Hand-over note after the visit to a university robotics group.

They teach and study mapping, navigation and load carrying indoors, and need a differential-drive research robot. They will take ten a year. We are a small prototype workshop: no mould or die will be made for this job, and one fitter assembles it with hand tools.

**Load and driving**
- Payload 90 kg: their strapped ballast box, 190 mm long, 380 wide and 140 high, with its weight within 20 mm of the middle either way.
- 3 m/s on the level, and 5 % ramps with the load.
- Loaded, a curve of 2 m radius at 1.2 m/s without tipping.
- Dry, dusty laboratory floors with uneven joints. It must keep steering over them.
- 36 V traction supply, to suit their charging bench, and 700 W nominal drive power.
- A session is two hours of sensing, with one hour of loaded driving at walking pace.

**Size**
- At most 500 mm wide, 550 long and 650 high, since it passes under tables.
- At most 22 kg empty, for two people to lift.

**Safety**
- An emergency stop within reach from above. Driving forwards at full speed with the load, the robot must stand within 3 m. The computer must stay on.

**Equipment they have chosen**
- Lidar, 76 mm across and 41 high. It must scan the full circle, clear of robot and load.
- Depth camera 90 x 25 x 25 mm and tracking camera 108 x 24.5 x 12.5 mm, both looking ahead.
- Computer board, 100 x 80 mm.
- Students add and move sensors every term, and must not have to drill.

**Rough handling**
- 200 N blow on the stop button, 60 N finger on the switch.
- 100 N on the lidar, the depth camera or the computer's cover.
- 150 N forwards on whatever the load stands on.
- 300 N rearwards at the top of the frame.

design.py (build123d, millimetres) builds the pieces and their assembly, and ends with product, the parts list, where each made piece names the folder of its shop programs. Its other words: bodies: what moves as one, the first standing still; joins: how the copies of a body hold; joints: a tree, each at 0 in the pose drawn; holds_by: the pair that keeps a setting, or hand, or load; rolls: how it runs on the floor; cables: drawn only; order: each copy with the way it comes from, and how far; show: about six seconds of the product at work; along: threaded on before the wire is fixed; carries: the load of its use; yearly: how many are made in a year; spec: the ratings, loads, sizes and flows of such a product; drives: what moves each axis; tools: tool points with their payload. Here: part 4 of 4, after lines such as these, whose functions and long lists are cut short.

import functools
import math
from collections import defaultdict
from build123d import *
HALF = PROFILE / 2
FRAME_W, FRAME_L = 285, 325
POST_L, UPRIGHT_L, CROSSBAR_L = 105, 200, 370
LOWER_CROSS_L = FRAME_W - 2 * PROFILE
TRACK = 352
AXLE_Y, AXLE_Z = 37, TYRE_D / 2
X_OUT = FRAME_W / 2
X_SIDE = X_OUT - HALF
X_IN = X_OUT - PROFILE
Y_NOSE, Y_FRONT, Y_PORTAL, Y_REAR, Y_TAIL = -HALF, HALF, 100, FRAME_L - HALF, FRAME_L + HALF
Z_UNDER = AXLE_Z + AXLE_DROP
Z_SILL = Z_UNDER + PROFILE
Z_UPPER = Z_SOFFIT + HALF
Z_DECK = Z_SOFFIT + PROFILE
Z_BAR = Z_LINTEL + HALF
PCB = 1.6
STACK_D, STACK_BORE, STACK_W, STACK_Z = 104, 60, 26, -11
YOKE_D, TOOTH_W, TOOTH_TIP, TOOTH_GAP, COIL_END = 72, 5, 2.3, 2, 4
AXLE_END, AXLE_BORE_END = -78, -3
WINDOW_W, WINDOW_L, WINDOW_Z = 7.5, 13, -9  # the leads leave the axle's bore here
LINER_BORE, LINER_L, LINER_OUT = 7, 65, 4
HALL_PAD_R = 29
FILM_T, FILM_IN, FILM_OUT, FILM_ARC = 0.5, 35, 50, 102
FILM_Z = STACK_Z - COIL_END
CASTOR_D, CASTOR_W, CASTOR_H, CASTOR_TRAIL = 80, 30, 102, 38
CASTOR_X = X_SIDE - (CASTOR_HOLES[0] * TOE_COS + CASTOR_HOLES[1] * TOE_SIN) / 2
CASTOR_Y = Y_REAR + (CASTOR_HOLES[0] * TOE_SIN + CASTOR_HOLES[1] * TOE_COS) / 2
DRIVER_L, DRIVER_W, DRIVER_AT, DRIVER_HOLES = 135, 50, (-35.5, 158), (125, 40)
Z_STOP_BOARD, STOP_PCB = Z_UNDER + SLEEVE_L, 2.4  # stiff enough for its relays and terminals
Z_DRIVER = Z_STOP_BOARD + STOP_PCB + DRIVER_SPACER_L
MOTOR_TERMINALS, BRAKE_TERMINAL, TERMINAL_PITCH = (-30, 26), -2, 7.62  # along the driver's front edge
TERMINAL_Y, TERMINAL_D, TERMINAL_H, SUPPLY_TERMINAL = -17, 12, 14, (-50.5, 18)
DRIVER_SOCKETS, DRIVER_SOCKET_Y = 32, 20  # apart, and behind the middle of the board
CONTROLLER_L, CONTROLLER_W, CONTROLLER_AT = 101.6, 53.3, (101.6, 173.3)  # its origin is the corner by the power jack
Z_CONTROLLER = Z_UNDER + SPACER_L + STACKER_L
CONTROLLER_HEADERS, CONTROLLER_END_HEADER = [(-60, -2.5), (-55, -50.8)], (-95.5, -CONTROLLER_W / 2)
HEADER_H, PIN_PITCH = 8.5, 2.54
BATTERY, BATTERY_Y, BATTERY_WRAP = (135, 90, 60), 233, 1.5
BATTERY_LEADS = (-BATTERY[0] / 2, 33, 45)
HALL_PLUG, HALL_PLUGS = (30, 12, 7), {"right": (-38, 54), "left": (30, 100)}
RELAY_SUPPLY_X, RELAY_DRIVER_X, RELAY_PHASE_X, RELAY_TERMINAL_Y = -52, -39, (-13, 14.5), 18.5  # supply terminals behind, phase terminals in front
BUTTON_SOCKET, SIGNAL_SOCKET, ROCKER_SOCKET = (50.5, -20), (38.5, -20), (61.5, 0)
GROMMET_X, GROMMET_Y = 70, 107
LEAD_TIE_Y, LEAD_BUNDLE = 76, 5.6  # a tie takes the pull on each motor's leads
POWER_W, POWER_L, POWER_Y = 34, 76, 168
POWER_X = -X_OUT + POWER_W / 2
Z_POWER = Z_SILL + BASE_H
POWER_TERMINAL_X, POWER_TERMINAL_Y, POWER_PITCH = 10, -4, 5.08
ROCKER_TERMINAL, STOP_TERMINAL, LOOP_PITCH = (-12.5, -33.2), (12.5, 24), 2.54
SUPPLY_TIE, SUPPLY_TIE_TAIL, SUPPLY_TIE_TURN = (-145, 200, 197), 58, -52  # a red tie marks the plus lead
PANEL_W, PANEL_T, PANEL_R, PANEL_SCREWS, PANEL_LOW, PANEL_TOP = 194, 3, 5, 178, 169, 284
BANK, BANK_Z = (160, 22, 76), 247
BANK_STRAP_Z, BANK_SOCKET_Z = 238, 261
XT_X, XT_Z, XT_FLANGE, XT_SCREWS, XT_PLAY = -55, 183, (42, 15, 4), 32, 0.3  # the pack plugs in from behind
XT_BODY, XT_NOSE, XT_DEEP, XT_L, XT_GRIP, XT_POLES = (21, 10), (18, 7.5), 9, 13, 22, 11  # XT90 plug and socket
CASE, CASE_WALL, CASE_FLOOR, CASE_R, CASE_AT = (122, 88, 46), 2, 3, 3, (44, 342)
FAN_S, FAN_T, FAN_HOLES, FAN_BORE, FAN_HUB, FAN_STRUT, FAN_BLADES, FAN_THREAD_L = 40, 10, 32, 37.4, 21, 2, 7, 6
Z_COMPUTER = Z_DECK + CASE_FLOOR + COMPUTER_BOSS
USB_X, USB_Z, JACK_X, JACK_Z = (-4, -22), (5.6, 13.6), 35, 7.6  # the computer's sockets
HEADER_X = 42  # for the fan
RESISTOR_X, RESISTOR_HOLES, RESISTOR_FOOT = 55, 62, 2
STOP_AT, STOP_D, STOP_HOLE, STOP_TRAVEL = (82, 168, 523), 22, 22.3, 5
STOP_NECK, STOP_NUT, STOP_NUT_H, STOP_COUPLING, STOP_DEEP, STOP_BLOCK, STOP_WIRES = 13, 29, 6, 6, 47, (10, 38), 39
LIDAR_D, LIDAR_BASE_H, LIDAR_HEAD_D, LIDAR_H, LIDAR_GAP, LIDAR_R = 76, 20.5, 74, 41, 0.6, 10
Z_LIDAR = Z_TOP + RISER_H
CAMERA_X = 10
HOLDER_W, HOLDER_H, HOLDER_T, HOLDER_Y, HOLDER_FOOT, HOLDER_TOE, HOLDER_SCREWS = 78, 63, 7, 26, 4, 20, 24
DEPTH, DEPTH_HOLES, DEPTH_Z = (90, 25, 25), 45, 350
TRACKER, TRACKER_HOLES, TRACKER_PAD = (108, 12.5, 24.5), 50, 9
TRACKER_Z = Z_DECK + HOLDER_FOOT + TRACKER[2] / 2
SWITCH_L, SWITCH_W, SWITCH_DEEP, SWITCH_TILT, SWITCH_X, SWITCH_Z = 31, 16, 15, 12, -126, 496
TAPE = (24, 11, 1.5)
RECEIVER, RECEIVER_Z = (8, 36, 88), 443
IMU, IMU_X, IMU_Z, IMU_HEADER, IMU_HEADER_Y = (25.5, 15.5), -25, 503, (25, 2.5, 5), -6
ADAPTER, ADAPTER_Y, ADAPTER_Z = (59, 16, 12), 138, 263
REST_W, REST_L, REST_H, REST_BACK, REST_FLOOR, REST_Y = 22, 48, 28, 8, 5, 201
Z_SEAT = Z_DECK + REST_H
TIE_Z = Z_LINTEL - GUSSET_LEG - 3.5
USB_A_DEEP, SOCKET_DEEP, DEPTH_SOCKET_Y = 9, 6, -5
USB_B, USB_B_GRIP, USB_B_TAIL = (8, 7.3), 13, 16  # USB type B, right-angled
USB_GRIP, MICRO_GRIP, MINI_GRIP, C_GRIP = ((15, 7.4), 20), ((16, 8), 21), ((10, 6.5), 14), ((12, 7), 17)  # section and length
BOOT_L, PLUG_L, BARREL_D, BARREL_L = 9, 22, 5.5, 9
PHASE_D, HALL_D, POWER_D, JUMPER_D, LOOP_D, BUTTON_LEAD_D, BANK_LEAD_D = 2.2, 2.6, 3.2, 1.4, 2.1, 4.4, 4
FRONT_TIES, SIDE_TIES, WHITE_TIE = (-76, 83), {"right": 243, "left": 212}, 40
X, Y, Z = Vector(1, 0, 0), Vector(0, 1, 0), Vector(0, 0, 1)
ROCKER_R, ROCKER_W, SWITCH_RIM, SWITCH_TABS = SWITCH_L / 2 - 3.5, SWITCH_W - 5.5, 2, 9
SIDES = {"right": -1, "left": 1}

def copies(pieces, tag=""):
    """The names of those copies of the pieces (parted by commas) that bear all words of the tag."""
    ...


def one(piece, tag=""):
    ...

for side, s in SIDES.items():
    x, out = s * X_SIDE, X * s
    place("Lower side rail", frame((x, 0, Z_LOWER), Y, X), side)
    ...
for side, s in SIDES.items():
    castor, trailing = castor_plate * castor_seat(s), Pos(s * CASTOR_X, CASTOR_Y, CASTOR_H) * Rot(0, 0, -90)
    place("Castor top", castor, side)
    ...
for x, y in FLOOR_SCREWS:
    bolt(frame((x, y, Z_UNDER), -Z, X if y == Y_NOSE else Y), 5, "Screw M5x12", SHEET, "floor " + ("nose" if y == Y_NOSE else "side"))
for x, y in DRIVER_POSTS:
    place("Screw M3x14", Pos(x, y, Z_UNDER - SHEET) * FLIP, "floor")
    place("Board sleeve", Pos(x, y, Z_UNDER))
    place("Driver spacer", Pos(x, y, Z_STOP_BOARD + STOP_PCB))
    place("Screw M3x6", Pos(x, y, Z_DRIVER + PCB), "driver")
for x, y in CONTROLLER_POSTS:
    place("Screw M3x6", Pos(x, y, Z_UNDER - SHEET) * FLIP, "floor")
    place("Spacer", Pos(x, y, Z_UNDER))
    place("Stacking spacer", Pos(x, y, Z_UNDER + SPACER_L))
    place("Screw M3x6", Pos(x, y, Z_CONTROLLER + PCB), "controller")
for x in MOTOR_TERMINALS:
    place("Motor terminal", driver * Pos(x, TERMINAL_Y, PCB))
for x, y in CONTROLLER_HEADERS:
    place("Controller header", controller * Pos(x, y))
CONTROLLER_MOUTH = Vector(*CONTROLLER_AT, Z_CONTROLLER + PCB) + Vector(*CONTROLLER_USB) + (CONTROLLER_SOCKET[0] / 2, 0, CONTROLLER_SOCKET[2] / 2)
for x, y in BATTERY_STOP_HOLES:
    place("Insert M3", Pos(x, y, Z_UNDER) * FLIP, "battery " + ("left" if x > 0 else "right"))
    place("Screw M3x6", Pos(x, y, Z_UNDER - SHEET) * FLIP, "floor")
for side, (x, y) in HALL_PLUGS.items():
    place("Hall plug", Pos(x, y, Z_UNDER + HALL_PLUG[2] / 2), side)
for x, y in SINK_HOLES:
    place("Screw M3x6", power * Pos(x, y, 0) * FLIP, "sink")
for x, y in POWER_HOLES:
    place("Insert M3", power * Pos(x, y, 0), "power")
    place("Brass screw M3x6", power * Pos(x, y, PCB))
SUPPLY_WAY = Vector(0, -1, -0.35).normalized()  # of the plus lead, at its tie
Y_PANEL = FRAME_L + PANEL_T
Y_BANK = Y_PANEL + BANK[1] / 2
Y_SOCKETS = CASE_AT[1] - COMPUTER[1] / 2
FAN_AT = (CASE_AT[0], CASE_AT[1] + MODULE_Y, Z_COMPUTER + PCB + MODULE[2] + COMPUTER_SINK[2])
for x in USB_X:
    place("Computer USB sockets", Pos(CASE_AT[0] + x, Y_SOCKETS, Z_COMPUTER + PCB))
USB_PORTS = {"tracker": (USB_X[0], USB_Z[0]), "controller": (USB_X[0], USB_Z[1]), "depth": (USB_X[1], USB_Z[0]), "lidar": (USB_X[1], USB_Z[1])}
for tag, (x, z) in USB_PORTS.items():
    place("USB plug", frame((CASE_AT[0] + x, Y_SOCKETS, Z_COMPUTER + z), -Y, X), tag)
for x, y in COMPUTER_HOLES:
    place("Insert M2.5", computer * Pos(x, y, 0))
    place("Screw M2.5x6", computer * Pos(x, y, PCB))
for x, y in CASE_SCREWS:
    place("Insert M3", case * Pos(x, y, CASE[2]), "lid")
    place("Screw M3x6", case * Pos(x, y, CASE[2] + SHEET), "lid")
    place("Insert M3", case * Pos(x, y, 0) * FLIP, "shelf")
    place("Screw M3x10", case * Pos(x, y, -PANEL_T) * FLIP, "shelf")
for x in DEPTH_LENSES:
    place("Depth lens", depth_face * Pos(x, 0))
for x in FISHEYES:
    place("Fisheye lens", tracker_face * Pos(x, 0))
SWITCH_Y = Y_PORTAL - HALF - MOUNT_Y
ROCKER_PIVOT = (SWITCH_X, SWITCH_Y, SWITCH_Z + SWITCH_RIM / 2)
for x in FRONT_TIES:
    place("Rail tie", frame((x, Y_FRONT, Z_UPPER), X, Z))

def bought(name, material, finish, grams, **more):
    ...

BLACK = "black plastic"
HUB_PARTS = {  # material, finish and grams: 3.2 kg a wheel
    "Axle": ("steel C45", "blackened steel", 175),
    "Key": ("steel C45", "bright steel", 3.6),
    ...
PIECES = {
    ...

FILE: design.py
    **{name: bought("hook-and-loop strap 20 x 450, to be used again, 300 N", "pa66", BLACK, 6, flexible=True) for name in ("Battery strap", "Bank strap")},
    "Insert M3": {"bought": "INSERT M3x6"},
    "Insert M2.5": {"bought": "INSERT M2.5x4"},
    "Screw M8x25": {"bought": "ISO4762 M8x25"},
    "Lock nut": {"bought": "ISO7040 M8"},
    "Sunk screw M5x14": {"bought": "ISO10642 M5x14"},
    "Brass screw M3x6": {"bought": "ISO7045 M3x6", "finish": "brass"},
    **{f"Screw {size}": {"bought": f"ISO7380 {size}"} for size in ("M8x20", "M8x16", "M6x20", "M5x16", "M5x12")},
    **{f"Screw {size}": {"bought": f"ISO7045 {size}"} for size in ("M3x14", "M3x10", "M3x6", "M2.5x6")},
}

# ======== Joins
JOINS = []


def join(pieces, host, how):
    JOINS.extend([piece, host, how] for piece in pieces)


for side in SIDES:
    for piece, host, how in (
        ("Tyre", "Rotor shell", "press"),  # it is stretched over the rim, and lies between two flanges
        ("Rest pad", "Rest", "glue"),
        ("Bundle tie", "Upper side rail", "tie"),
    ):
        join(copies(piece, side), one(host, side), how)
    for tag in ("front sill", "rear sill", "front corner", "rear corner", "deck"):
        join(copies("Gusset cover", f"{side} {tag}"), one("Gusset", f"{side} {tag}"), "snap")
for tag, host in (("front", one("Upper cross rail", "front")), ("rear", one("Upper cross rail", "rear")), ("bar", "Crossbar-1")):
    join(copies("End cap", tag), host, "press")
for tag, host in (
    ("bar", "Crossbar-1"), ("nose", one("Lower cross rail", "nose")), *[(end, one("Upper cross rail", end)) for end in ("front", "rear")], *[(side, one("Upper side rail", side)) for side in SIDES],
):
    join(copies("Slot nut M6", tag), host, "press")
for inserts, host in (
    (copies("Insert M3", "power"), "Power base-1"), (copies("Insert M3", "lid") + copies("Insert M3", "shelf") + copies("Insert M2.5"), "Computer case-1"),
    (copies("Insert M3", "tray"), "Bank tray-1"), *[(copies("Insert M3", side), one("Battery stop", side)) for side in SIDES],
):
    join(inserts, host, "press")  # they are knurled, and melted in
join(["MOSFET-1"], "Power board-1", "solder")
join(copies("Controller header, Controller end header, Controller jack, Controller USB socket, Controller chip, Controller capacitor"), "Controller board-1", "solder")
join(copies("Computer jack, Computer USB sockets"), "Computer board-1", "solder")
join(["Computer sink-1"], "Computer board-1", "glue")
join(["Battery board-1"], "Battery cells-1", "solder")
join(copies("Hall plug"), "Floor-1", "rests")
join(copies("Grommet"), "Floor-1", "snap")
join(copies("Battery strap"), "Battery sleeve-1", "tie")
join(copies("Battery strap, Lead tie"), "Floor-1", "tie")
join(copies("Bank strap"), "Power bank-1", "tie")
join(copies("Bank strap"), "Rear panel-1", "tie")
join(copies("Rail tie"), one("Upper cross rail", "front"), "tie")
join(["Switch tie-1"], one("Upright", "right"), "tie")
join([one("Upright", "left"), "Radio receiver-1"], "Receiver tie-1", "tie")
join(["Lidar tie-1"], "Crossbar-1", "tie")
join(["Switch housing-1"], "Switch mount-1", "snap")
join(["Crossbar-1", "Inertial board-1"], "Tape pad-1", "glue")
join(["Lidar adapter-1"], one("Upper side rail", "left"), "glue")
join(["Bumper-1"], one("End cap", "right bar"), "glue")
for plug, socket in (
    ("Adapter plug-1", "Lidar adapter-1"), ("Depth camera plug-1", "Depth camera case-1"), ("Tracking camera plug-1", "Tracking camera case-1"),
    ("Controller plug-1", "Controller USB socket-1"), ("Battery socket-1", "Battery plug-1"), (one("Power plug", "computer"), "Computer jack-1"), (one("Power plug", "bank"), "Power bank-1"),
    *[(one("USB plug", tag), f"Computer USB sockets-{USB_X.index(x) + 1}") for tag, (x, _) in USB_PORTS.items()],
):
    join([plug], socket, "press")  # the socket's springs hold it, and it pulls out by hand


# ======== Order of assembly
def put(names, way=None, travel=60):
    return {"put": names, **({"from": [round(v, 4) + 0 for v in way.normalized()], "travel": travel} if way else {})}


def group(name, *steps):
    return {"group": name, "steps": list(steps)}


def tied(names):
    return {"put": names, "in_place": "tied"}


def connectors(tag, way):
    """The screw is only started here; it is tightened through the key hole once the other profile is slid on"""
    return [put(copies("Connector", tag), way, 20), put(copies("Screw M8x20", tag), way, 30)]


def gusset(tag, first, second, legs=("first", "second")):
    screws = {"first": put(copies("Screw M8x16", f"{tag} first"), second, 45), "second": put(copies("Screw M8x16", f"{tag} second"), first, 45)}
    return [put(copies("Gusset", tag), first + second, 30), *[screws[leg] for leg in legs]]


def post_steps(tag):
    nuts = copies("Slot nut M8", f"{tag} sill second") + (copies("Slot nut M8", tag.replace("rear", "soffit second")) if "rear" in tag else [])
    return group(f"{tag} post", put(copies("Post", tag)), put(nuts, Z, POST_L), *connectors(f"{tag} post foot", -Z), *connectors(f"{tag} post head", Z))


def upper_side_steps(side):
    return [
        group(f"{side} upright", put(copies("Upright", side)),
              put(copies("Slot nut M8", f"{side} deck second") + copies("Slot nut M8", f"{side} lintel second") + copies("Slot nut M5", f"{side} switch"), Z, UPRIGHT_L),
              *connectors(f"{side} upright foot", -Z), *connectors(f"{side} upright head", Z)),
        group(f"{side} upper side", put(copies("Upper side rail", side)), put([f"@{side} upright"], -Y, 90), put(copies("Slot nut M8", f"{side} deck first"), -Y),
              put(copies("Slot nut M5", f"{side} rest") + copies("Slot nut M6", f"{side} side") + copies("Slot nut M8", f"{side} soffit first"), Y, 140),
              *connectors(f"{side} front side", -Y), *connectors(f"{side} rear side", Y)),
    ]


ORDER = [
    group("rear cross rail", put(copies("Lower cross rail", "rear")), put(copies("Slot nut M8", "castor rear"), X, LOWER_CROSS_L), *connectors("right cross", -X), *connectors("left cross", X)),
    group("nose", put(copies("Lower cross rail", "nose")), put(copies("Slot nut M5", "floor nose") + copies("Slot nut M6", "nose"), X, LOWER_CROSS_L)),
    group("tail", put(copies("Lower cross rail", "tail")), put(copies("Slot nut M8", "castor tail") + copies("Slot nut M5", "resistor"), X, LOWER_CROSS_L)),
    *[post_steps(f"{side} {end}") for side in SIDES for end in ("front", "rear")],
    *upper_side_steps("right"), *upper_side_steps("left"),
    group("upper frame", put(["@right upper side"]), put(copies("Upper cross rail") + ["Crossbar-1"], X, 90), put(copies("Slot nut M8", "lintel first"), X, CROSSBAR_L), put(["@left upper side"], X, 90),
          *[step for side, s in SIDES.items() for step in gusset(f"{side} lintel", X * -s, -Z) + gusset(f"{side} deck", -Y, Z) + gusset(f"{side} soffit", -Y, -Z, ["first"])]),
    *[group(f"{side} battery stop", put(copies("Battery stop", side)), put(copies("Insert M3", side), -Z, 15)) for side in SIDES],
    group("floor", put(["Floor-1"]), put(copies("Grommet"), Z, 10), put(copies("Spacer") + ["@right battery stop", "@left battery stop"], Z, 20), put(copies("Screw M3x6, Screw M3x14", "floor"), -Z, 15),
          put(copies("Board sleeve"), Z, 15), put(["Stop board-1"], Z, 15), put(copies("Driver spacer"), Z, 15)),
    group("castors", put(["Castor plate-1"]), *[put(copies("Castor top, Castor fork, Castor wheel", side), -Z, 20) for side in SIDES],
          put(copies("Skid"), -Z, 20), put(copies("Screw M8x20", "bumper") + copies("Screw M8x20", "skid"), Z, 25), put(copies("Lock nut"), -Z, 12)),
    group("power board", put(["Heat sink-1"]), put(["MOSFET pad-1"], Y, 10), put(["MOSFET-1"], Y, 10), put(copies("Screw M3x10", "mosfet"), Y, 15), put(["Power board-1"], -Z, 15),
          put(copies("Screw M3x6", "sink"), -Z, 15)),
    group("power base", put(["Power base-1"]), put(copies("Insert M3", "power"), Z, 15)),
    group("computer", put(["Computer case-1"]), put(copies("Insert M3", "lid") + copies("Insert M2.5"), Z), put(copies("Insert M3", "shelf"), -Z, 15),
          put(copies("Computer board, Computer sink, Computer jack, Computer USB sockets"), Z), put(copies("Screw M2.5x6"), Z),
          put(copies("Fan frame, Fan rotor"), Z, 30), put(copies("Screw M3x14", "fan"), Z, 30), put(["Computer lid-1"], Z, 30), put(copies("Screw M3x6", "lid"), Z, 15)),
    group("bank tray", put(["Bank tray-1"]), put(copies("Insert M3", "tray"), -Y, 15)),
    group("rear panel", put(["Rear panel-1"]), put(["Battery plug-1"], -Y, 20), put(copies("Screw M3x6", "supply"), Y, 15), put(["@computer"], Z, 20), put(copies("Screw M3x10", "shelf"), -Z, 15),
          put(["@bank tray"], Y, 20), put(copies("Screw M3x10", "tray"), -Y, 15)),
    # The lower frame
    put(["@rear cross rail"]),
    put(copies("Lower side rail"), -Y, 50),
    put(copies("Slot nut M8", "sill first") + copies("Slot nut M5", "power") + copies("Slot nut M5", "floor side"), -Y, 290),
    put(["@right front post", "@left front post"], -Y, 50),
    put(["@right rear post", "@left rear post"], Y, 50),
    put(copies("Slot nut M8", "block"), -Y, 90),  # they cover the key holes of the front posts
    put(copies("Slot nut M8", "castor side"), Y, 30),  # and these those of the rear posts
    *[step for side in SIDES for step in gusset(f"{side} front sill", Y, Z) + gusset(f"{side} rear sill", -Y, Z)],
    *[step for side, s in SIDES.items() for step in gusset(f"{side} front corner", X * s, -Y, ["first"]) + gusset(f"{side} rear corner", X * s, Y, ["first"])],
    put(["@nose", "@tail"], -Z),
    *[put(copies("Screw M8x16", f"{side} corner second"), X * s, 45) for side, s in SIDES.items()],
    *[put(copies("Gusset cover", f"{side} {end} corner"), X * s + way, 20) for side, s in SIDES.items() for end, way in (("front", -Y), ("rear", Y))],
    # Floor and running gear
    put(["@floor"], -Z, 70), put(copies("Screw M5x12", "floor"), -Z, 20),
    put(["@castors"], -Z, 20), put(copies("Screw M8x20", "castor rear") + copies("Screw M8x20", "castor side") + copies("Screw M8x16", "castor tail"), -Z, 30),
    put(copies("Axle block"), -Z, 20), put(copies("Screw M8x25"), -Z, 40),
    *[put(copies(", ".join(HUB_PARTS), side), X * s) for side, s in SIDES.items()], put(copies("Axle clamp"), -Z, 20), put(copies("Screw M6x20"), -Z, 30),
    # Electronics, while the cage is open
    put(copies("Battery sleeve, Battery cells, Battery board"), Z, 170), tied(copies("Battery strap, Lead tie")), put(copies("Hall plug"), Z),
    # The stop board's leads are screwed and plugged on now, before the driver covers its terminals
    put(copies("Driver board, Motor terminal, Supply terminal"), Z, 120), put(copies("Screw M3x6", "driver"), Z, 15), put(copies("Stacking spacer"), Z, 15),
    put(copies("Controller board, Controller header, Controller end header, Controller jack, Controller USB socket, Controller chip, Controller capacitor"), Z, 80),
    put(copies("Screw M3x6", "controller"), Z, 15), put(["Controller plug-1"], X, 40),
    put(["@power base", "Brake resistor-1"], Z, 30), put(copies("Screw M5x12", "power") + copies("Screw M5x12", "resistor"), Z, 30),
    put(["@power board"], Z, 30), put(copies("Brass screw M3x6"), Z, 15),
    put(copies("Gusset cover", "front sill"), Y + Z, 20), put(copies("Gusset cover", "rear sill"), Z - Y, 20),
    # The upper frame and what it carries
    put(["@upper frame"], X, 300), put(copies("Screw M8x16", "soffit second"), -Y, 45),
    put(copies("Slot nut M6", "front") + copies("Slot nut M5", "holder") + copies("Slot nut M6", "rear") + copies("Slot nut M5", "bearer") + copies("Slot nut M5", "panel"), X, FRAME_W + 10),
    put(copies("Slot nut M6", "bar") + copies("Slot nut M5", "riser") + copies("Slot nut M5", "stop"), X, CROSSBAR_L),
    put(["@rear panel"], Y), put(copies("Screw M5x12", "panel"), Y, 35),
    put(["Power bank-1"], Y, 30), tied(copies("Bank strap")), put(copies("USB plug") + copies("Power plug", "computer"), -Y, 20), put(copies("Power plug", "bank"), X, 20),
    *[{"put": [name], "path": [[-12, 0, 0], [0, 40, 360]]} for name in ("Lidar adapter-1", "Adapter plug-1")],
    put(["Stop mount-1"], Y, 10), put(copies("Screw M5x16"), Y, 80), put(copies("Stop body, Stop head"), Z, 20), put(["Stop nut-1"], -Z, 15), put(["Stop contacts-1"], -Z, 15),
    put(["Lidar riser-1"], Z, 20), put(copies("Screw M5x12", "riser"), Z, 30), put(copies("Lidar base, Lidar head, Lidar bezel"), Z, 20), put(copies("Screw M3x10", "lidar"), -Z, 20),
    put(copies("Camera holder, Rest, Load bearer"), Z, 20), put(copies("Sunk screw M5x14", "holder") + copies("Screw M5x12", "rest") + copies("Screw M5x12", "bearer"), Z, 40), put(copies("Rest pad"), Z, 40),
    put(copies("Tracking camera case, Tracking camera glass, Fisheye lens"), -Y, 30), put(copies("Depth camera case, Depth camera glass, Depth lens, Projector lens"), -Y, 30),
    put(copies("Screw M3x10", "tracker") + copies("Screw M3x10", "depth"), Y, 20),
    put(copies("Tracking camera plug, Depth camera plug"), -X, 160),
    put(["Switch mount-1"], -Y, 10), put(copies("Sunk screw M5x14", "switch"), -Y, 30), put(["Switch housing-1", "Switch rocker-1"], Z, 30), put(["Tape pad-1"], Y, 10), put(["Inertial board-1"], Y, 10),
    put(["Radio receiver-1"], X, 20), tied(copies("Receiver tie, Switch tie, Lidar tie, Rail tie, Bundle tie, Supply tie")),
    # Caps and covers
    *[put(copies("End cap", side), X * s, 15) for side, s in SIDES.items()],
    put(copies("Gusset cover", "deck"), Z - Y, 20), put(["Bumper-1"], -X, 10),
    put(["Battery socket-1"], Y, 30),
]

# ======== Cables
CABLES = []


def headings(points):
    """The way that a cable runs at each point (x, y, z), unless the point gives it: (x, y, z, way)."""
    spots = [Vector(p[:3]) for p in points]
    runs = [(b - a).normalized() for a, b in zip(spots, spots[1:])]
    return [(spot, (p[3] if len(p) > 3 else before + after).normalized()) for p, spot, before, after in zip(points, spots, runs[:1] + runs, runs + runs[-1:])]


def lead(d, colour, *points):
    through = [["frame", [round(v, 2) for v in spot], [round(v, 3) for v in way]] for spot, way in headings(points)]
    CABLES.append({"d": d, "finish": f"{colour} plastic", "through": through})


def beside(route, across, over=0):
    """The points of a wire that runs beside the middle of a bundle."""
    points, side = [], None
    for spot, way in headings(route):
        side = (side - way * side.dot(way) if points else way.cross(Z)).normalized()
        points.append((*(spot + side * across + side.cross(way) * over), way))
    return points


def motor_lead(s, start, across, over, route):
    """From the stator through the axle's window and bore, up through the grommet, under its tie and along the route."""
    def inside(r, z, y=across):
        return (s * (TRACK / 2 + z), AXLE_Y + s * y, AXLE_Z + r)

    mouth, inward = WINDOW_Z + 1.5 - over, X * -s
    bundle = [(*inside(0, mouth + over - 9, 0), inward), (*inside(0, AXLE_END - LINER_OUT, 0), inward), (s * 76, 54, AXLE_Z),
              (s * GROMMET_X, GROMMET_Y - 15, 89), (s * GROMMET_X, GROMMET_Y, Z_UNDER, Z), (s * GROMMET_X, GROMMET_Y - 12, Z_UNDER + 11, -Y), (s * GROMMET_X, LEAD_TIE_Y, Z_UNDER + LEAD_BUNDLE / 2, -Y), *route]
    return [(*inside(*start[:3]), start[3]), (*inside(9, mouth), -Z), *beside(bundle, across, over)]


Z_DRIVER_WIRES, Y_DRIVER_WIRES = Z_DRIVER + PCB + 5, DRIVER_AT[1] + TERMINAL_Y - 3
Z_POWER_WIRES, Z_LOOP_WIRES = Z_POWER + PCB + 5.5, Z_POWER + PCB + 2.5
Y_POWER_WIRES, Z_HEADERS = POWER_Y + POWER_TERMINAL_Y, Z_CONTROLLER + PCB + HEADER_H
Y_FRONT_HEADER, Y_REAR_HEADER = (CONTROLLER_AT[1] + y for _, y in CONTROLLER_HEADERS[::-1])
Z_RELAY_WIRES, Y_RELAY_FRONT, Y_RELAY_REAR = Z_STOP_BOARD + STOP_PCB + 5.5, DRIVER_AT[1] - RELAY_TERMINAL_Y - 5, DRIVER_AT[1] + RELAY_TERMINAL_Y + 5
BATTERY_OUT = Vector(BATTERY_LEADS) + (0, BATTERY_Y, Z_UNDER)


def driver_socket(k, shift=0):
    return (DRIVER_AT[0] + k * DRIVER_SOCKETS + shift, DRIVER_AT[1] + DRIVER_SOCKET_Y, Z_DRIVER + PCB + HEADER_H, -Z)


def relay_socket(place, way=-Z):
    return (DRIVER_AT[0] + place[0], DRIVER_AT[1] + place[1], Z_STOP_BOARD + STOP_PCB + 6, way)


# Motor leads: each lies in a slack loop on the floor; from the driver's terminals a short lead goes on to the stop board
SLACK = {
    "right": [(-80, 45, 113), (-64, 17, 112), (-32, 15, 112), (-6, 26, 112.5)],
    "left": [(80, 48, 117), (68, 24, 114), (45, 16, 113), (19, 29, 113)],
}
for (side, s), terminal, relay in zip(SIDES.items(), MOTOR_TERMINALS, RELAY_PHASE_X):
    for pole, (colour, across, over) in enumerate((("yellow", -1.3, 1.3), ("green", -1.3, -1.3), ("blue", 1.3, 1.3))):
        x = DRIVER_AT[0] + terminal + (pole - 1) * TERMINAL_PITCH
        start = (YOKE_D / 2 - 3, STACK_Z - 2.3, across * (2 - over / 1.3), X * -s * 0.12 - Z)
        rise = [(-6 + 2 * pole, 74, 120), (x + 12, 100, 140)] if s < 0 else [(x + 12, 62, 119), (x, 98, 142)]
        lead(PHASE_D, colour, *motor_lead(s, start, across, over, SLACK[side]), *rise, (x, Y_DRIVER_WIRES - 6, Z_DRIVER_WIRES, Y), (x, Y_DRIVER_WIRES, Z_DRIVER_WIRES, Y))
        low = DRIVER_AT[0] + relay + (pole - 1) * POWER_PITCH
        lead(PHASE_D, colour, (x, Y_DRIVER_WIRES, Z_DRIVER_WIRES - 1.5, -Y), ((x + low) / 2, 118, 142), (low, Y_RELAY_FRONT, Z_RELAY_WIRES, Y))
    x, y, z = *HALL_PLUGS[side], Z_UNDER + HALL_PLUG[2] / 2
    start = (HALL_PAD_R, FILM_Z - FILM_T, 1.3, X * s * 0.6 - Z)
    lead(HALL_D, "black", *motor_lead(s, start, 1.3, -1.3, SLACK[side]), (-3, 45, z) if s < 0 else (0, 76, z), (x - s * HALL_PLUG[0] / 2, y, z, X * s))
    onward = [(-68, 70, 124), (-52, 118, 176), (-68, 162, 184)] if s < 0 else [(58, 106, 124), (32, 116, 166), (5, 160, 180)]
    lead(HALL_D, "black", (x + s * HALL_PLUG[0] / 2, y, z, X * s), *onward, driver_socket(s))
lead(8, "black", *SLACK["left"][-2:])

# Traction supply: pack - rear plug - power board - stop board - driver; and the brake resistor
SUPPLY_DROP = {
    "red": [(-84, 266, 208), (-124, 230, 218), (*SUPPLY_TIE, SUPPLY_WAY), (-154, 179, 183)],
    "black": [(-90, 262, 200), (-126, 224, 201), (-146, 196, 178), (-155, 174, 172)],
}
for colour, k in (("red", 1), ("black", -1)):
    pole, x = Y_POWER_WIRES + k * POWER_PITCH / 2, XT_X + k * XT_POLES / 2
    lead(POWER_D, colour, (*BATTERY_OUT + (1, 2 * k, 0), -X), (-82 + 2 * k, 284, 156, Y), (x - 12, 346, 155, Y + X * 0.3), (x - 4, 363, 169, Z), (x, Y_PANEL + XT_GRIP, XT_Z, -Y))
    lead(POWER_D, colour, (x, Y_PANEL - XT_L, XT_Z, -Y), *SUPPLY_DROP[colour], (POWER_X - POWER_TERMINAL_X - 5, pole, Z_POWER_WIRES, X))
    x = DRIVER_AT[0] + RELAY_SUPPLY_X - k * POWER_PITCH / 2
    lead(POWER_D, colour, (POWER_X + POWER_TERMINAL_X + 5, pole, Z_POWER_WIRES, X), (-96 - 2 * k, 182, 183, Y), (-95 - 2 * k, 204, 150, -Z), (x, Y_RELAY_REAR, Z_RELAY_WIRES, -Y))
    x, to = DRIVER_AT[0] + RELAY_DRIVER_X + k * POWER_PITCH / 2, DRIVER_AT[0] + SUPPLY_TERMINAL[0] + k * TERMINAL_PITCH / 2
    lead(POWER_D, colour, (x, Y_RELAY_REAR, Z_RELAY_WIRES, Y), ((x + to) / 2, 199, 143), (to, DRIVER_AT[1] + SUPPLY_TERMINAL[1] + 3, Z_DRIVER_WIRES, -Y))
    x = DRIVER_AT[0] + BRAKE_TERMINAL + k * TERMINAL_PITCH / 2
    lead(PHASE_D, "black", (RESISTOR_X + 18 * k, Y_TAIL - 8, Z_SILL + 9, -Y), *beside([(80, 292, 154), (89, 262, 138), (87, 204, 116), (62, 160, 112), (42, 125, 112), (4, 117, 112), (-26, 112, 122)], -1.2 * k),
         (x, 114, 148), (x, Y_DRIVER_WIRES, Z_DRIVER_WIRES, Y))

# The stop loop: power board - rocker - power board - stop board - stop button - stop board - the driver's stop input
lead(JUMPER_D, "#23449c", (POWER_X + STOP_TERMINAL[0] + 3, POWER_Y + STOP_TERMINAL[1] + LOOP_PITCH / 2, Z_LOOP_WIRES, X), (-100, 188, 157), (-84, 174, 148), (-20, 174, 147), (16, 164, 141), relay_socket(ROCKER_SOCKET))
lead(BUTTON_LEAD_D, "black", (STOP_AT[0], STOP_AT[1] - STOP_BLOCK[1] / 2, STOP_AT[2] - STOP_WIRES, -Y), (101, 128, 484), (X_SIDE - 1.5, Y_PORTAL + HALF + 3, 466, -Z - Y * 0.3),
     (X_SIDE - 1.5, Y_PORTAL + HALF - 2.5, TIE_Z - 4, -Z), (X_SIDE - 1.5, Y_PORTAL + HALF - 2.5, 350, -Z),
     (132, 126, 318), (X_OUT + 3, 124, 290, -Z), (X_OUT + 3, 122, 255, -Z), (124, 116, 222), (106, 110, 186), (78, 113, 152), (36, 126, 147), relay_socket(BUTTON_SOCKET))
lead(HALL_D, "black", relay_socket(SIGNAL_SOCKET, Z), (17, 148, 143), (38, 152, 160, Z), (14, 166, 183), driver_socket(1, -3))
for colour, k in (("red", 1), ("black", -1)):
    lead(4.6, colour, (SWITCH_X + k * SWITCH_TABS / 2, SWITCH_Y, SWITCH_Z - SWITCH_DEEP - 1, -Z), (SWITCH_X + 1 + k * (SWITCH_TABS / 2 - 1), SWITCH_Y + 3, SWITCH_Z - SWITCH_DEEP - 19))
for colour, k, drop in (
    ("#6b4a45", 1, [(-128, 77, 415), (-134, 75, 380), (-145, 80, 340), (-145, 95, 290), (-145, 112, 235), (-150, 129, 186)]),
    ("#23449c", -1, [(-130, 77, 405), (-145, 80, 352), (-149, 103, 300), (-154, 120, 262), (-170, 166, 204), (-165, 152, 178)]),
):
    lead(LOOP_D, colour, (SWITCH_X + k * SWITCH_TABS / 2, SWITCH_Y, SWITCH_Z - SWITCH_DEEP - 8, -Z), (-X_SIDE + 1.2 * k, Y_PORTAL - HALF - 1.6, TIE_Z, -Z), *drop,
         (POWER_X + ROCKER_TERMINAL[0] - 3, POWER_Y + ROCKER_TERMINAL[1] + k * LOOP_PITCH / 2, Z_LOOP_WIRES, X))

# Jumpers from the controller to the driver, and its USB lead to the computer
for k, colour in enumerate(("orange", "yellow", "green", "red", "brown"), -2):
    lead(JUMPER_D, colour, (22 - PIN_PITCH * k, Y_FRONT_HEADER, Z_HEADERS, Z), *beside([(0, 134, 222), (-21, 165, 216)], 1.5 * k), driver_socket(0, -PIN_PITCH * k))
lead(JUMPER_D, "yellow", (35, Y_FRONT_HEADER, Z_HEADERS, Z), (16, 124, 216), (-17, 123, 211), (-48, 146, 195), driver_socket(-1, 7))
lead(JUMPER_D, "orange", (48, Y_FRONT_HEADER, Z_HEADERS, Z), (36, 138, 225), (21, 165, 225), (4, 190, 196), driver_socket(1, -7))
lead(JUMPER_D, "white", (20, Y_REAR_HEADER, Z_HEADERS, Z), (5, 192, 215), (-18, 196, 200), driver_socket(0, 8))
for colour, k in (("red", 1), ("black", -1)):
    lead(JUMPER_D, colour, (69 + 1.27 * k, Y_REAR_HEADER, Z_HEADERS, Z), (88 + 4 * k, 180, 238), (66, 208, 242 + k), (38, 214, 212 + k), (16, 196, 187 + k), driver_socket(1, 6 + 1.27 * k))
Y_USB_TAILS = Y_SOCKETS - USB_GRIP[1] - BOOT_L
x, height = CASE_AT[0] + USB_PORTS["controller"][0], Z_COMPUTER + USB_PORTS["controller"][1]
lead(3.5, "black", (*CONTROLLER_MOUTH + (USB_B_GRIP / 2, USB_B_TAIL + BOOT_L, 0), Y), (108, 176, 212), (94, 180, 246), (X_IN - 4, SIDE_TIES["left"], Z_UPPER, Y), (84, 240, 284), (54, 247, 304), (x, Y_USB_TAILS, height, Y))

# USB leads, along the upper right rail; the blue one is longer, and runs on to the far corner and back under the rear rail
SPARE_USB = [(-20, Y_REAR - HALF - 2.5, Z_UPPER + 2, X), (70, Y_REAR - HALF - 2.5, Z_UPPER, X), (91, 280, 258), (88, 294, 241), (60, 314, 249, -X), (-20, 314, 249, -X), (-46, 290, 246), (-52, 275, 262), (-42, 270, 280)]

for tag, d, colour, z, route in (
    ("tracker", 4.4, "#2f86c4", Z_UPPER + 4.5, [(CAMERA_X - TRACKER[0] / 2 - MICRO_GRIP[1] - BOOT_L, HOLDER_Y - TRACKER_PAD - TRACKER[1] / 2, TRACKER_Z, -X), (-95, 22, 305), (-98.5, 60, 293)]),
    ("depth", 4.2, "black", Z_UPPER, [(CAMERA_X - DEPTH[0] / 2 - C_GRIP[1] - BOOT_L, HOLDER_Y + DEPTH_SOCKET_Y, DEPTH_Z, -X), (-82, 27, 340), (-93, 46, 312), (-95, 85, 280)]),
    ("lidar", 3, "black", Z_UPPER - 4.5, [(X_IN - ADAPTER[0] - MINI_GRIP[1] - BOOT_L, ADAPTER_Y, ADAPTER_Z, -X), (-5, 141, 260), (-35, 134, 250), (-68, 122, 245), (-94, 150, 256)]),
):
    x, height = CASE_AT[0] + USB_PORTS[tag][0], Z_COMPUTER + USB_PORTS[tag][1]
    slack = SPARE_USB if tag == "tracker" else []
    lead(d, colour, *route, (2.7 - X_IN, 195, z, Y), (2.5 - X_IN, SIDE_TIES["right"] + 10, z, Y), (-72, Y_REAR - HALF - 3, z, X), *slack,
         (x - 62, 267, z + 14), (x - 24, 246, height - 4), (x, Y_USB_TAILS, height, Y))

# Lidar, 5 V supply, fan, radio receiver and inertial board
lead(4.2, "black", (10, Y_PORTAL + LIDAR_D / 2 - 2, Z_LIDAR + 8, Y), (8, 157, 537), (15, 135, 522), (WHITE_TIE, Y_PORTAL + HALF + 2.5, Z_BAR, X - Z * 0.7), (54, 123, 491), (65, 115, 460), (78, 114, 397),
     (88, 121, 350), (94, 131, 305), (X_IN - 6, ADAPTER_Y, ADAPTER_Z + ADAPTER[2] / 2, -Z))
X_PANEL_GAP = (PANEL_W / 2 + X_IN) / 2
lead(BANK_LEAD_D, "black", (CASE_AT[0] + JACK_X, Y_SOCKETS - PLUG_L, Z_COMPUTER + JACK_Z, -Y), (85, 262, 294), (97, 240, 279), (X_IN - 2.2, SIDE_TIES["left"], Z_UPPER + 4.5, -Y), (99, 177, 282), (98, 160, 267),
     (99, 177, 252), (X_IN - 2.2, SIDE_TIES["left"], Z_UPPER - 4.5, Y), (98, 252, 263), (97, 277, 243), (X_PANEL_GAP, Y_REAR, 228, Y), (X_PANEL_GAP, Y_PANEL, 228, Y),
     (112, 345, 230), (123, 343, 246), (BANK[0] / 2 + PLUG_L, Y_BANK, BANK_SOCKET_Z, -X))
lead(JUMPER_D, "black", (*Vector(FAN_AT) + (FAN_S / 2, 0, FAN_STRUT / 2), X), (CASE_AT[0] + HEADER_X - 7, FAN_AT[1], FAN_AT[2]), (CASE_AT[0] + HEADER_X, FAN_AT[1], Z_COMPUTER + PCB + HEADER_H, -Z))
Y_IMU, Z_IMU = Y_PORTAL + HALF + TAPE[2] + PCB + IMU_HEADER[2], IMU_Z + IMU_HEADER_Y
for k, start in enumerate((
    [(IMU_X + 5, Y_IMU, Z_IMU, Y), (-2, 143, 492), (70, 125, 487), (114, 124, 479), (X_SIDE + 2.3, Y_PORTAL + HALF - 2, TIE_Z, -Z), (X_SIDE + 2.3, Y_PORTAL + HALF - 2, 380, -Z), (134, 123, 350), (146, 121, 322)],
    [(X_OUT + RECEIVER[0] / 2, Y_PORTAL + 12, RECEIVER_Z - RECEIVER[2] / 2, -Z), (145, 116, 350)],
)):
    y = 108 + 3 * k
    lead(HALL_D, "black", *start, (X_OUT + 2, y + 4, 296, -Z), (X_OUT + 2, y, 255, -Z), (120, y, 226), (84 + 4 * k, y + 6, 216), (71 + 4 * k, Y_FRONT_HEADER, Z_HEADERS, -Z))
for k, end in ((0, (14, 130, 417)), (1, (6, 131, 418))):  # spare jumpers for the interrupt lines: they end free, in their black housings
    neck = Vector(end) + (-7, 0, 12)
    lead(JUMPER_D, ("#c9c46a", "white")[k], (IMU_X - 8 + PIN_PITCH * k, Y_IMU, Z_IMU, Y), (-30, 137, 483), (-19 - 3 * k, 130, 459), (*neck, Vector(end) - neck))
    lead(2.5, "black", tuple(neck), end)

ROTOR = "Rotor shell, Motor cover, Flux ring, Magnet, Tyre, Screw M4x12, Shell bearing outer ring, Cover bearing outer ring"
CASTORS = {"right": "castor", "left": "second castor"}
PAYLOAD, PAYLOAD_Y = 90, (Y_PORTAL + HALF + FRAME_L) / 2

product = {
    "name": "Differential-drive research robot",
    "yearly": 10,
    "pieces": PIECES,
    "bodies": {
        "frame": [],
        "right wheel": copies(ROTOR, "right"),
        "left wheel": copies(ROTOR, "left"),
        **{f"{name} {part}": copies(f"Castor {part}", side) for side, name in CASTORS.items() for part in ("fork", "wheel")},
        "lidar head": ["Lidar head-1", "Lidar bezel-1"],
        "rocker": ["Switch rocker-1"],
        "stop button": ["Stop head-1"],
        "fan": ["Fan rotor-1"],
    },
    "joins": JOINS,
    "joints": [
        *[{"name": f"{side} wheel", "type": "hinge", "on": "frame", "moves": f"{side} wheel", "at": [s * TRACK / 2, AXLE_Y, AXLE_Z], "axis": [1, 0, 0]} for side, s in SIDES.items()],
        *[{"name": f"{name} swivel", "type": "hinge", "on": "frame", "moves": f"{name} fork", "at": [SIDES[side] * CASTOR_X, CASTOR_Y, CASTOR_H], "axis": [0, 0, 1]} for side, name in CASTORS.items()],
        *[{"name": f"{name} wheel", "type": "hinge", "on": f"{name} fork", "moves": f"{name} wheel", "at": [SIDES[side] * CASTOR_X, CASTOR_Y + CASTOR_TRAIL, CASTOR_D / 2], "axis": [1, 0, 0]}
          for side, name in CASTORS.items()],
        {"name": "lidar", "type": "hinge", "on": "frame", "moves": "lidar head", "at": [0, Y_PORTAL, Z_LIDAR + LIDAR_BASE_H], "axis": [0, 0, -1]},
        {"name": "fan", "type": "hinge", "on": "frame", "moves": "fan", "at": list(FAN_AT), "axis": [0, 0, -1]},
        # A spring inside the switch throws the rocker over its centre
        {"name": "switch", "type": "hinge", "on": "frame", "moves": "rocker", "at": list(ROCKER_PIVOT), "axis": [0, -1, 0], "range": [0, 2 * SWITCH_TILT], "holds_by": ["Switch rocker-1", "Switch housing-1"]},
        # The head latches when it is pressed, and a twist lets it spring back
        {"name": "stop", "type": "slide", "on": "frame", "moves": "stop button", "at": list(STOP_AT), "axis": [0, 0, -1], "range": [0, STOP_TRAVEL], "holds_by": ["Stop head-1", "Stop body-1"]},
    ],
    "drives": [
        # Direct drive at 0.52 N m/A: 11.5 A rated and 23 A peak; 385 rpm is 3.4 m/s
        # It has no friction brake: the driver brakes it, and when stopped or switched off its shorted phases drag with 1.1 N m s/rad (laden, it creeps at 0.1 m/s on a 5 % ramp)
        # The driver changes speed at 2.5 m/s2 at most, in a stop too: 11.8 N m a wheel laden, and 2.3 empty, when its limit is 3.5 and the tail would lift at 5.7
        # Laden, the controller keeps to 1 m/s2 sideways and in driving off, and to 1.5 m/s in reverse; it has no boot loader, so its USB lead cannot change its program
        *[{"joint": f"{side} wheel", "by": copies("Stator stack, Flux ring", side), "rated": 6, "peak": 12, "speed": 385 * 6, "brake": False} for side in SIDES],
        {"joint": "lidar", "by": ["Lidar base-1", "Lidar head-1"], "rated": 0.01, "peak": 0.02, "speed": 3600, "brake": False},
        {"joint": "fan", "by": ["Fan frame-1", "Fan rotor-1"], "rated": 0.0005, "peak": 0.001, "speed": 6000 * 6, "brake": False},
    ],
    "rolls": {"along": [0, -1, 0], "wheels": [["right wheel", "Tyre-1"], ["left wheel", "Tyre-2"], *[[f"{name} wheel", one("Castor wheel", side)] for side, name in CASTORS.items()]]},
    # A box up to 200 long stands level on the backs of the two rests and on the bearer, between the portal and the computer, and is strapped to the rails
    # It is set down on all three at once, with its centre within 30 of the middle
    "tools": [{"on": "Load bearer-1", "at": [0, PAYLOAD_Y, Z_SEAT], "payload_kg": PAYLOAD}],
    "carries": [{"on": copies("Rest, Load bearer"), "newtons": round(PAYLOAD * 9.81)}],
    # 36 V, 20 A (the driver's limit): pack (30 A protection) - keyed plug at the rear - 25 A fuse and low-side MOSFET on the power board - main relay on the stop board - driver;
    #   red and black 2.5 mm2 leads; the pack is charged through its own socket, pulled off the plug, so the robot cannot drive on the charger
    #   stop loop, behind its own 1 A fuse: rocker (brown and blue, 0.5 mm2; it also feeds the MOSFET's gate) - stop board (blue) - stop button's first contact (four-core lead) - relays' timer
    #   the leads to the stop board's JST XH sockets are 0.25 mm2
    #   the driver's stop input (two-core lead): through the button's second contact and an optocoupler that the loop lights
    #   button or rocker opens that input, and the driver brakes to a stand (1.4 s and 2.3 m from full speed); after 2 s the main relay opens and four relays short the phases
    #   the MOSFET opens last and without load, about 6 s after the rocker
    #   it also brakes when its serial line falls silent or its supply falls under 30 V, and after any stop it stays idle until it is started anew
    #   right and left motor, 23 A peak: driver channels 0 and 1; yellow, green and blue 1.5 mm2 FEP leads through the hollow axles, and on to the stop board
    #   Hall boards: 5 V from the driver, and its Hall inputs; five-core leads with a keyed plug on the floor
    #   brake resistor: the driver's chopper output; black pair
    # 5 V, 3.5 A: power bank (5.2 V 5 A, with its own protection) - 0.8 mm2 lead with a barrel plug at each end, which drops 0.3 V - computer
    #   fan: the computer's fan header
    #   depth camera, tracking camera, controller, and the lidar with its motor through its adapter: the computer's four USB sockets
    #   controller: serial line, reset and enable to the driver (whose inputs bear 5 V) by jumpers
    #   radio receiver and inertial board: 5 V and signals from the controller's header, down the left upright
    "cables": CABLES,
    "order": ORDER,
    "show": [
        {"move": {"switch": 2 * SWITCH_TILT}, "seconds": 0.4},
        {"move": {"lidar": 360, "fan": 720}, "seconds": 0.8},
        {"move": {"roll": 400, "lidar": 1440, "fan": 2880}, "seconds": 2.2, "steady": True},
        {"move": {"castor swivel": 180, "second castor swivel": 180, "lidar": 1800, "fan": 3600}, "seconds": 0.7, "steady": True},
        {"move": {"roll": 0, "lidar": 2880, "fan": 5760}, "seconds": 2.2, "steady": True},
        {"move": {"stop": STOP_TRAVEL}, "seconds": 0.3},
    ],
    "spec": {
        "size": [498, 549, 587], "grams": 17600, "volts": 36, "watts": 700,
        "loads": [  # a blow on the stop button, a finger on the rocker, and a hand or a knock on what stands out
            {"on": "Stop body-1", "newtons": 200, "way": [0, 0, -1]},
            {"on": "Switch housing-1", "newtons": 60, "way": [0, 0, -1]},
            {"on": "Rest-1", "newtons": 150, "way": [0, -1, 0], "at": [-X_SIDE, REST_Y, Z_DECK + REST_H - 3]},
            {"on": "Depth camera case-1", "newtons": 100, "way": [0, 1, 0]},
            {"on": "Lidar base-1", "newtons": 100, "way": [0, 1, 0]},
            {"on": "Computer lid-1", "newtons": 100, "way": [0, 0, -1]},
            {"on": "Crossbar-1", "newtons": 300, "way": [0, 1, 0]},
        ],
    },
}
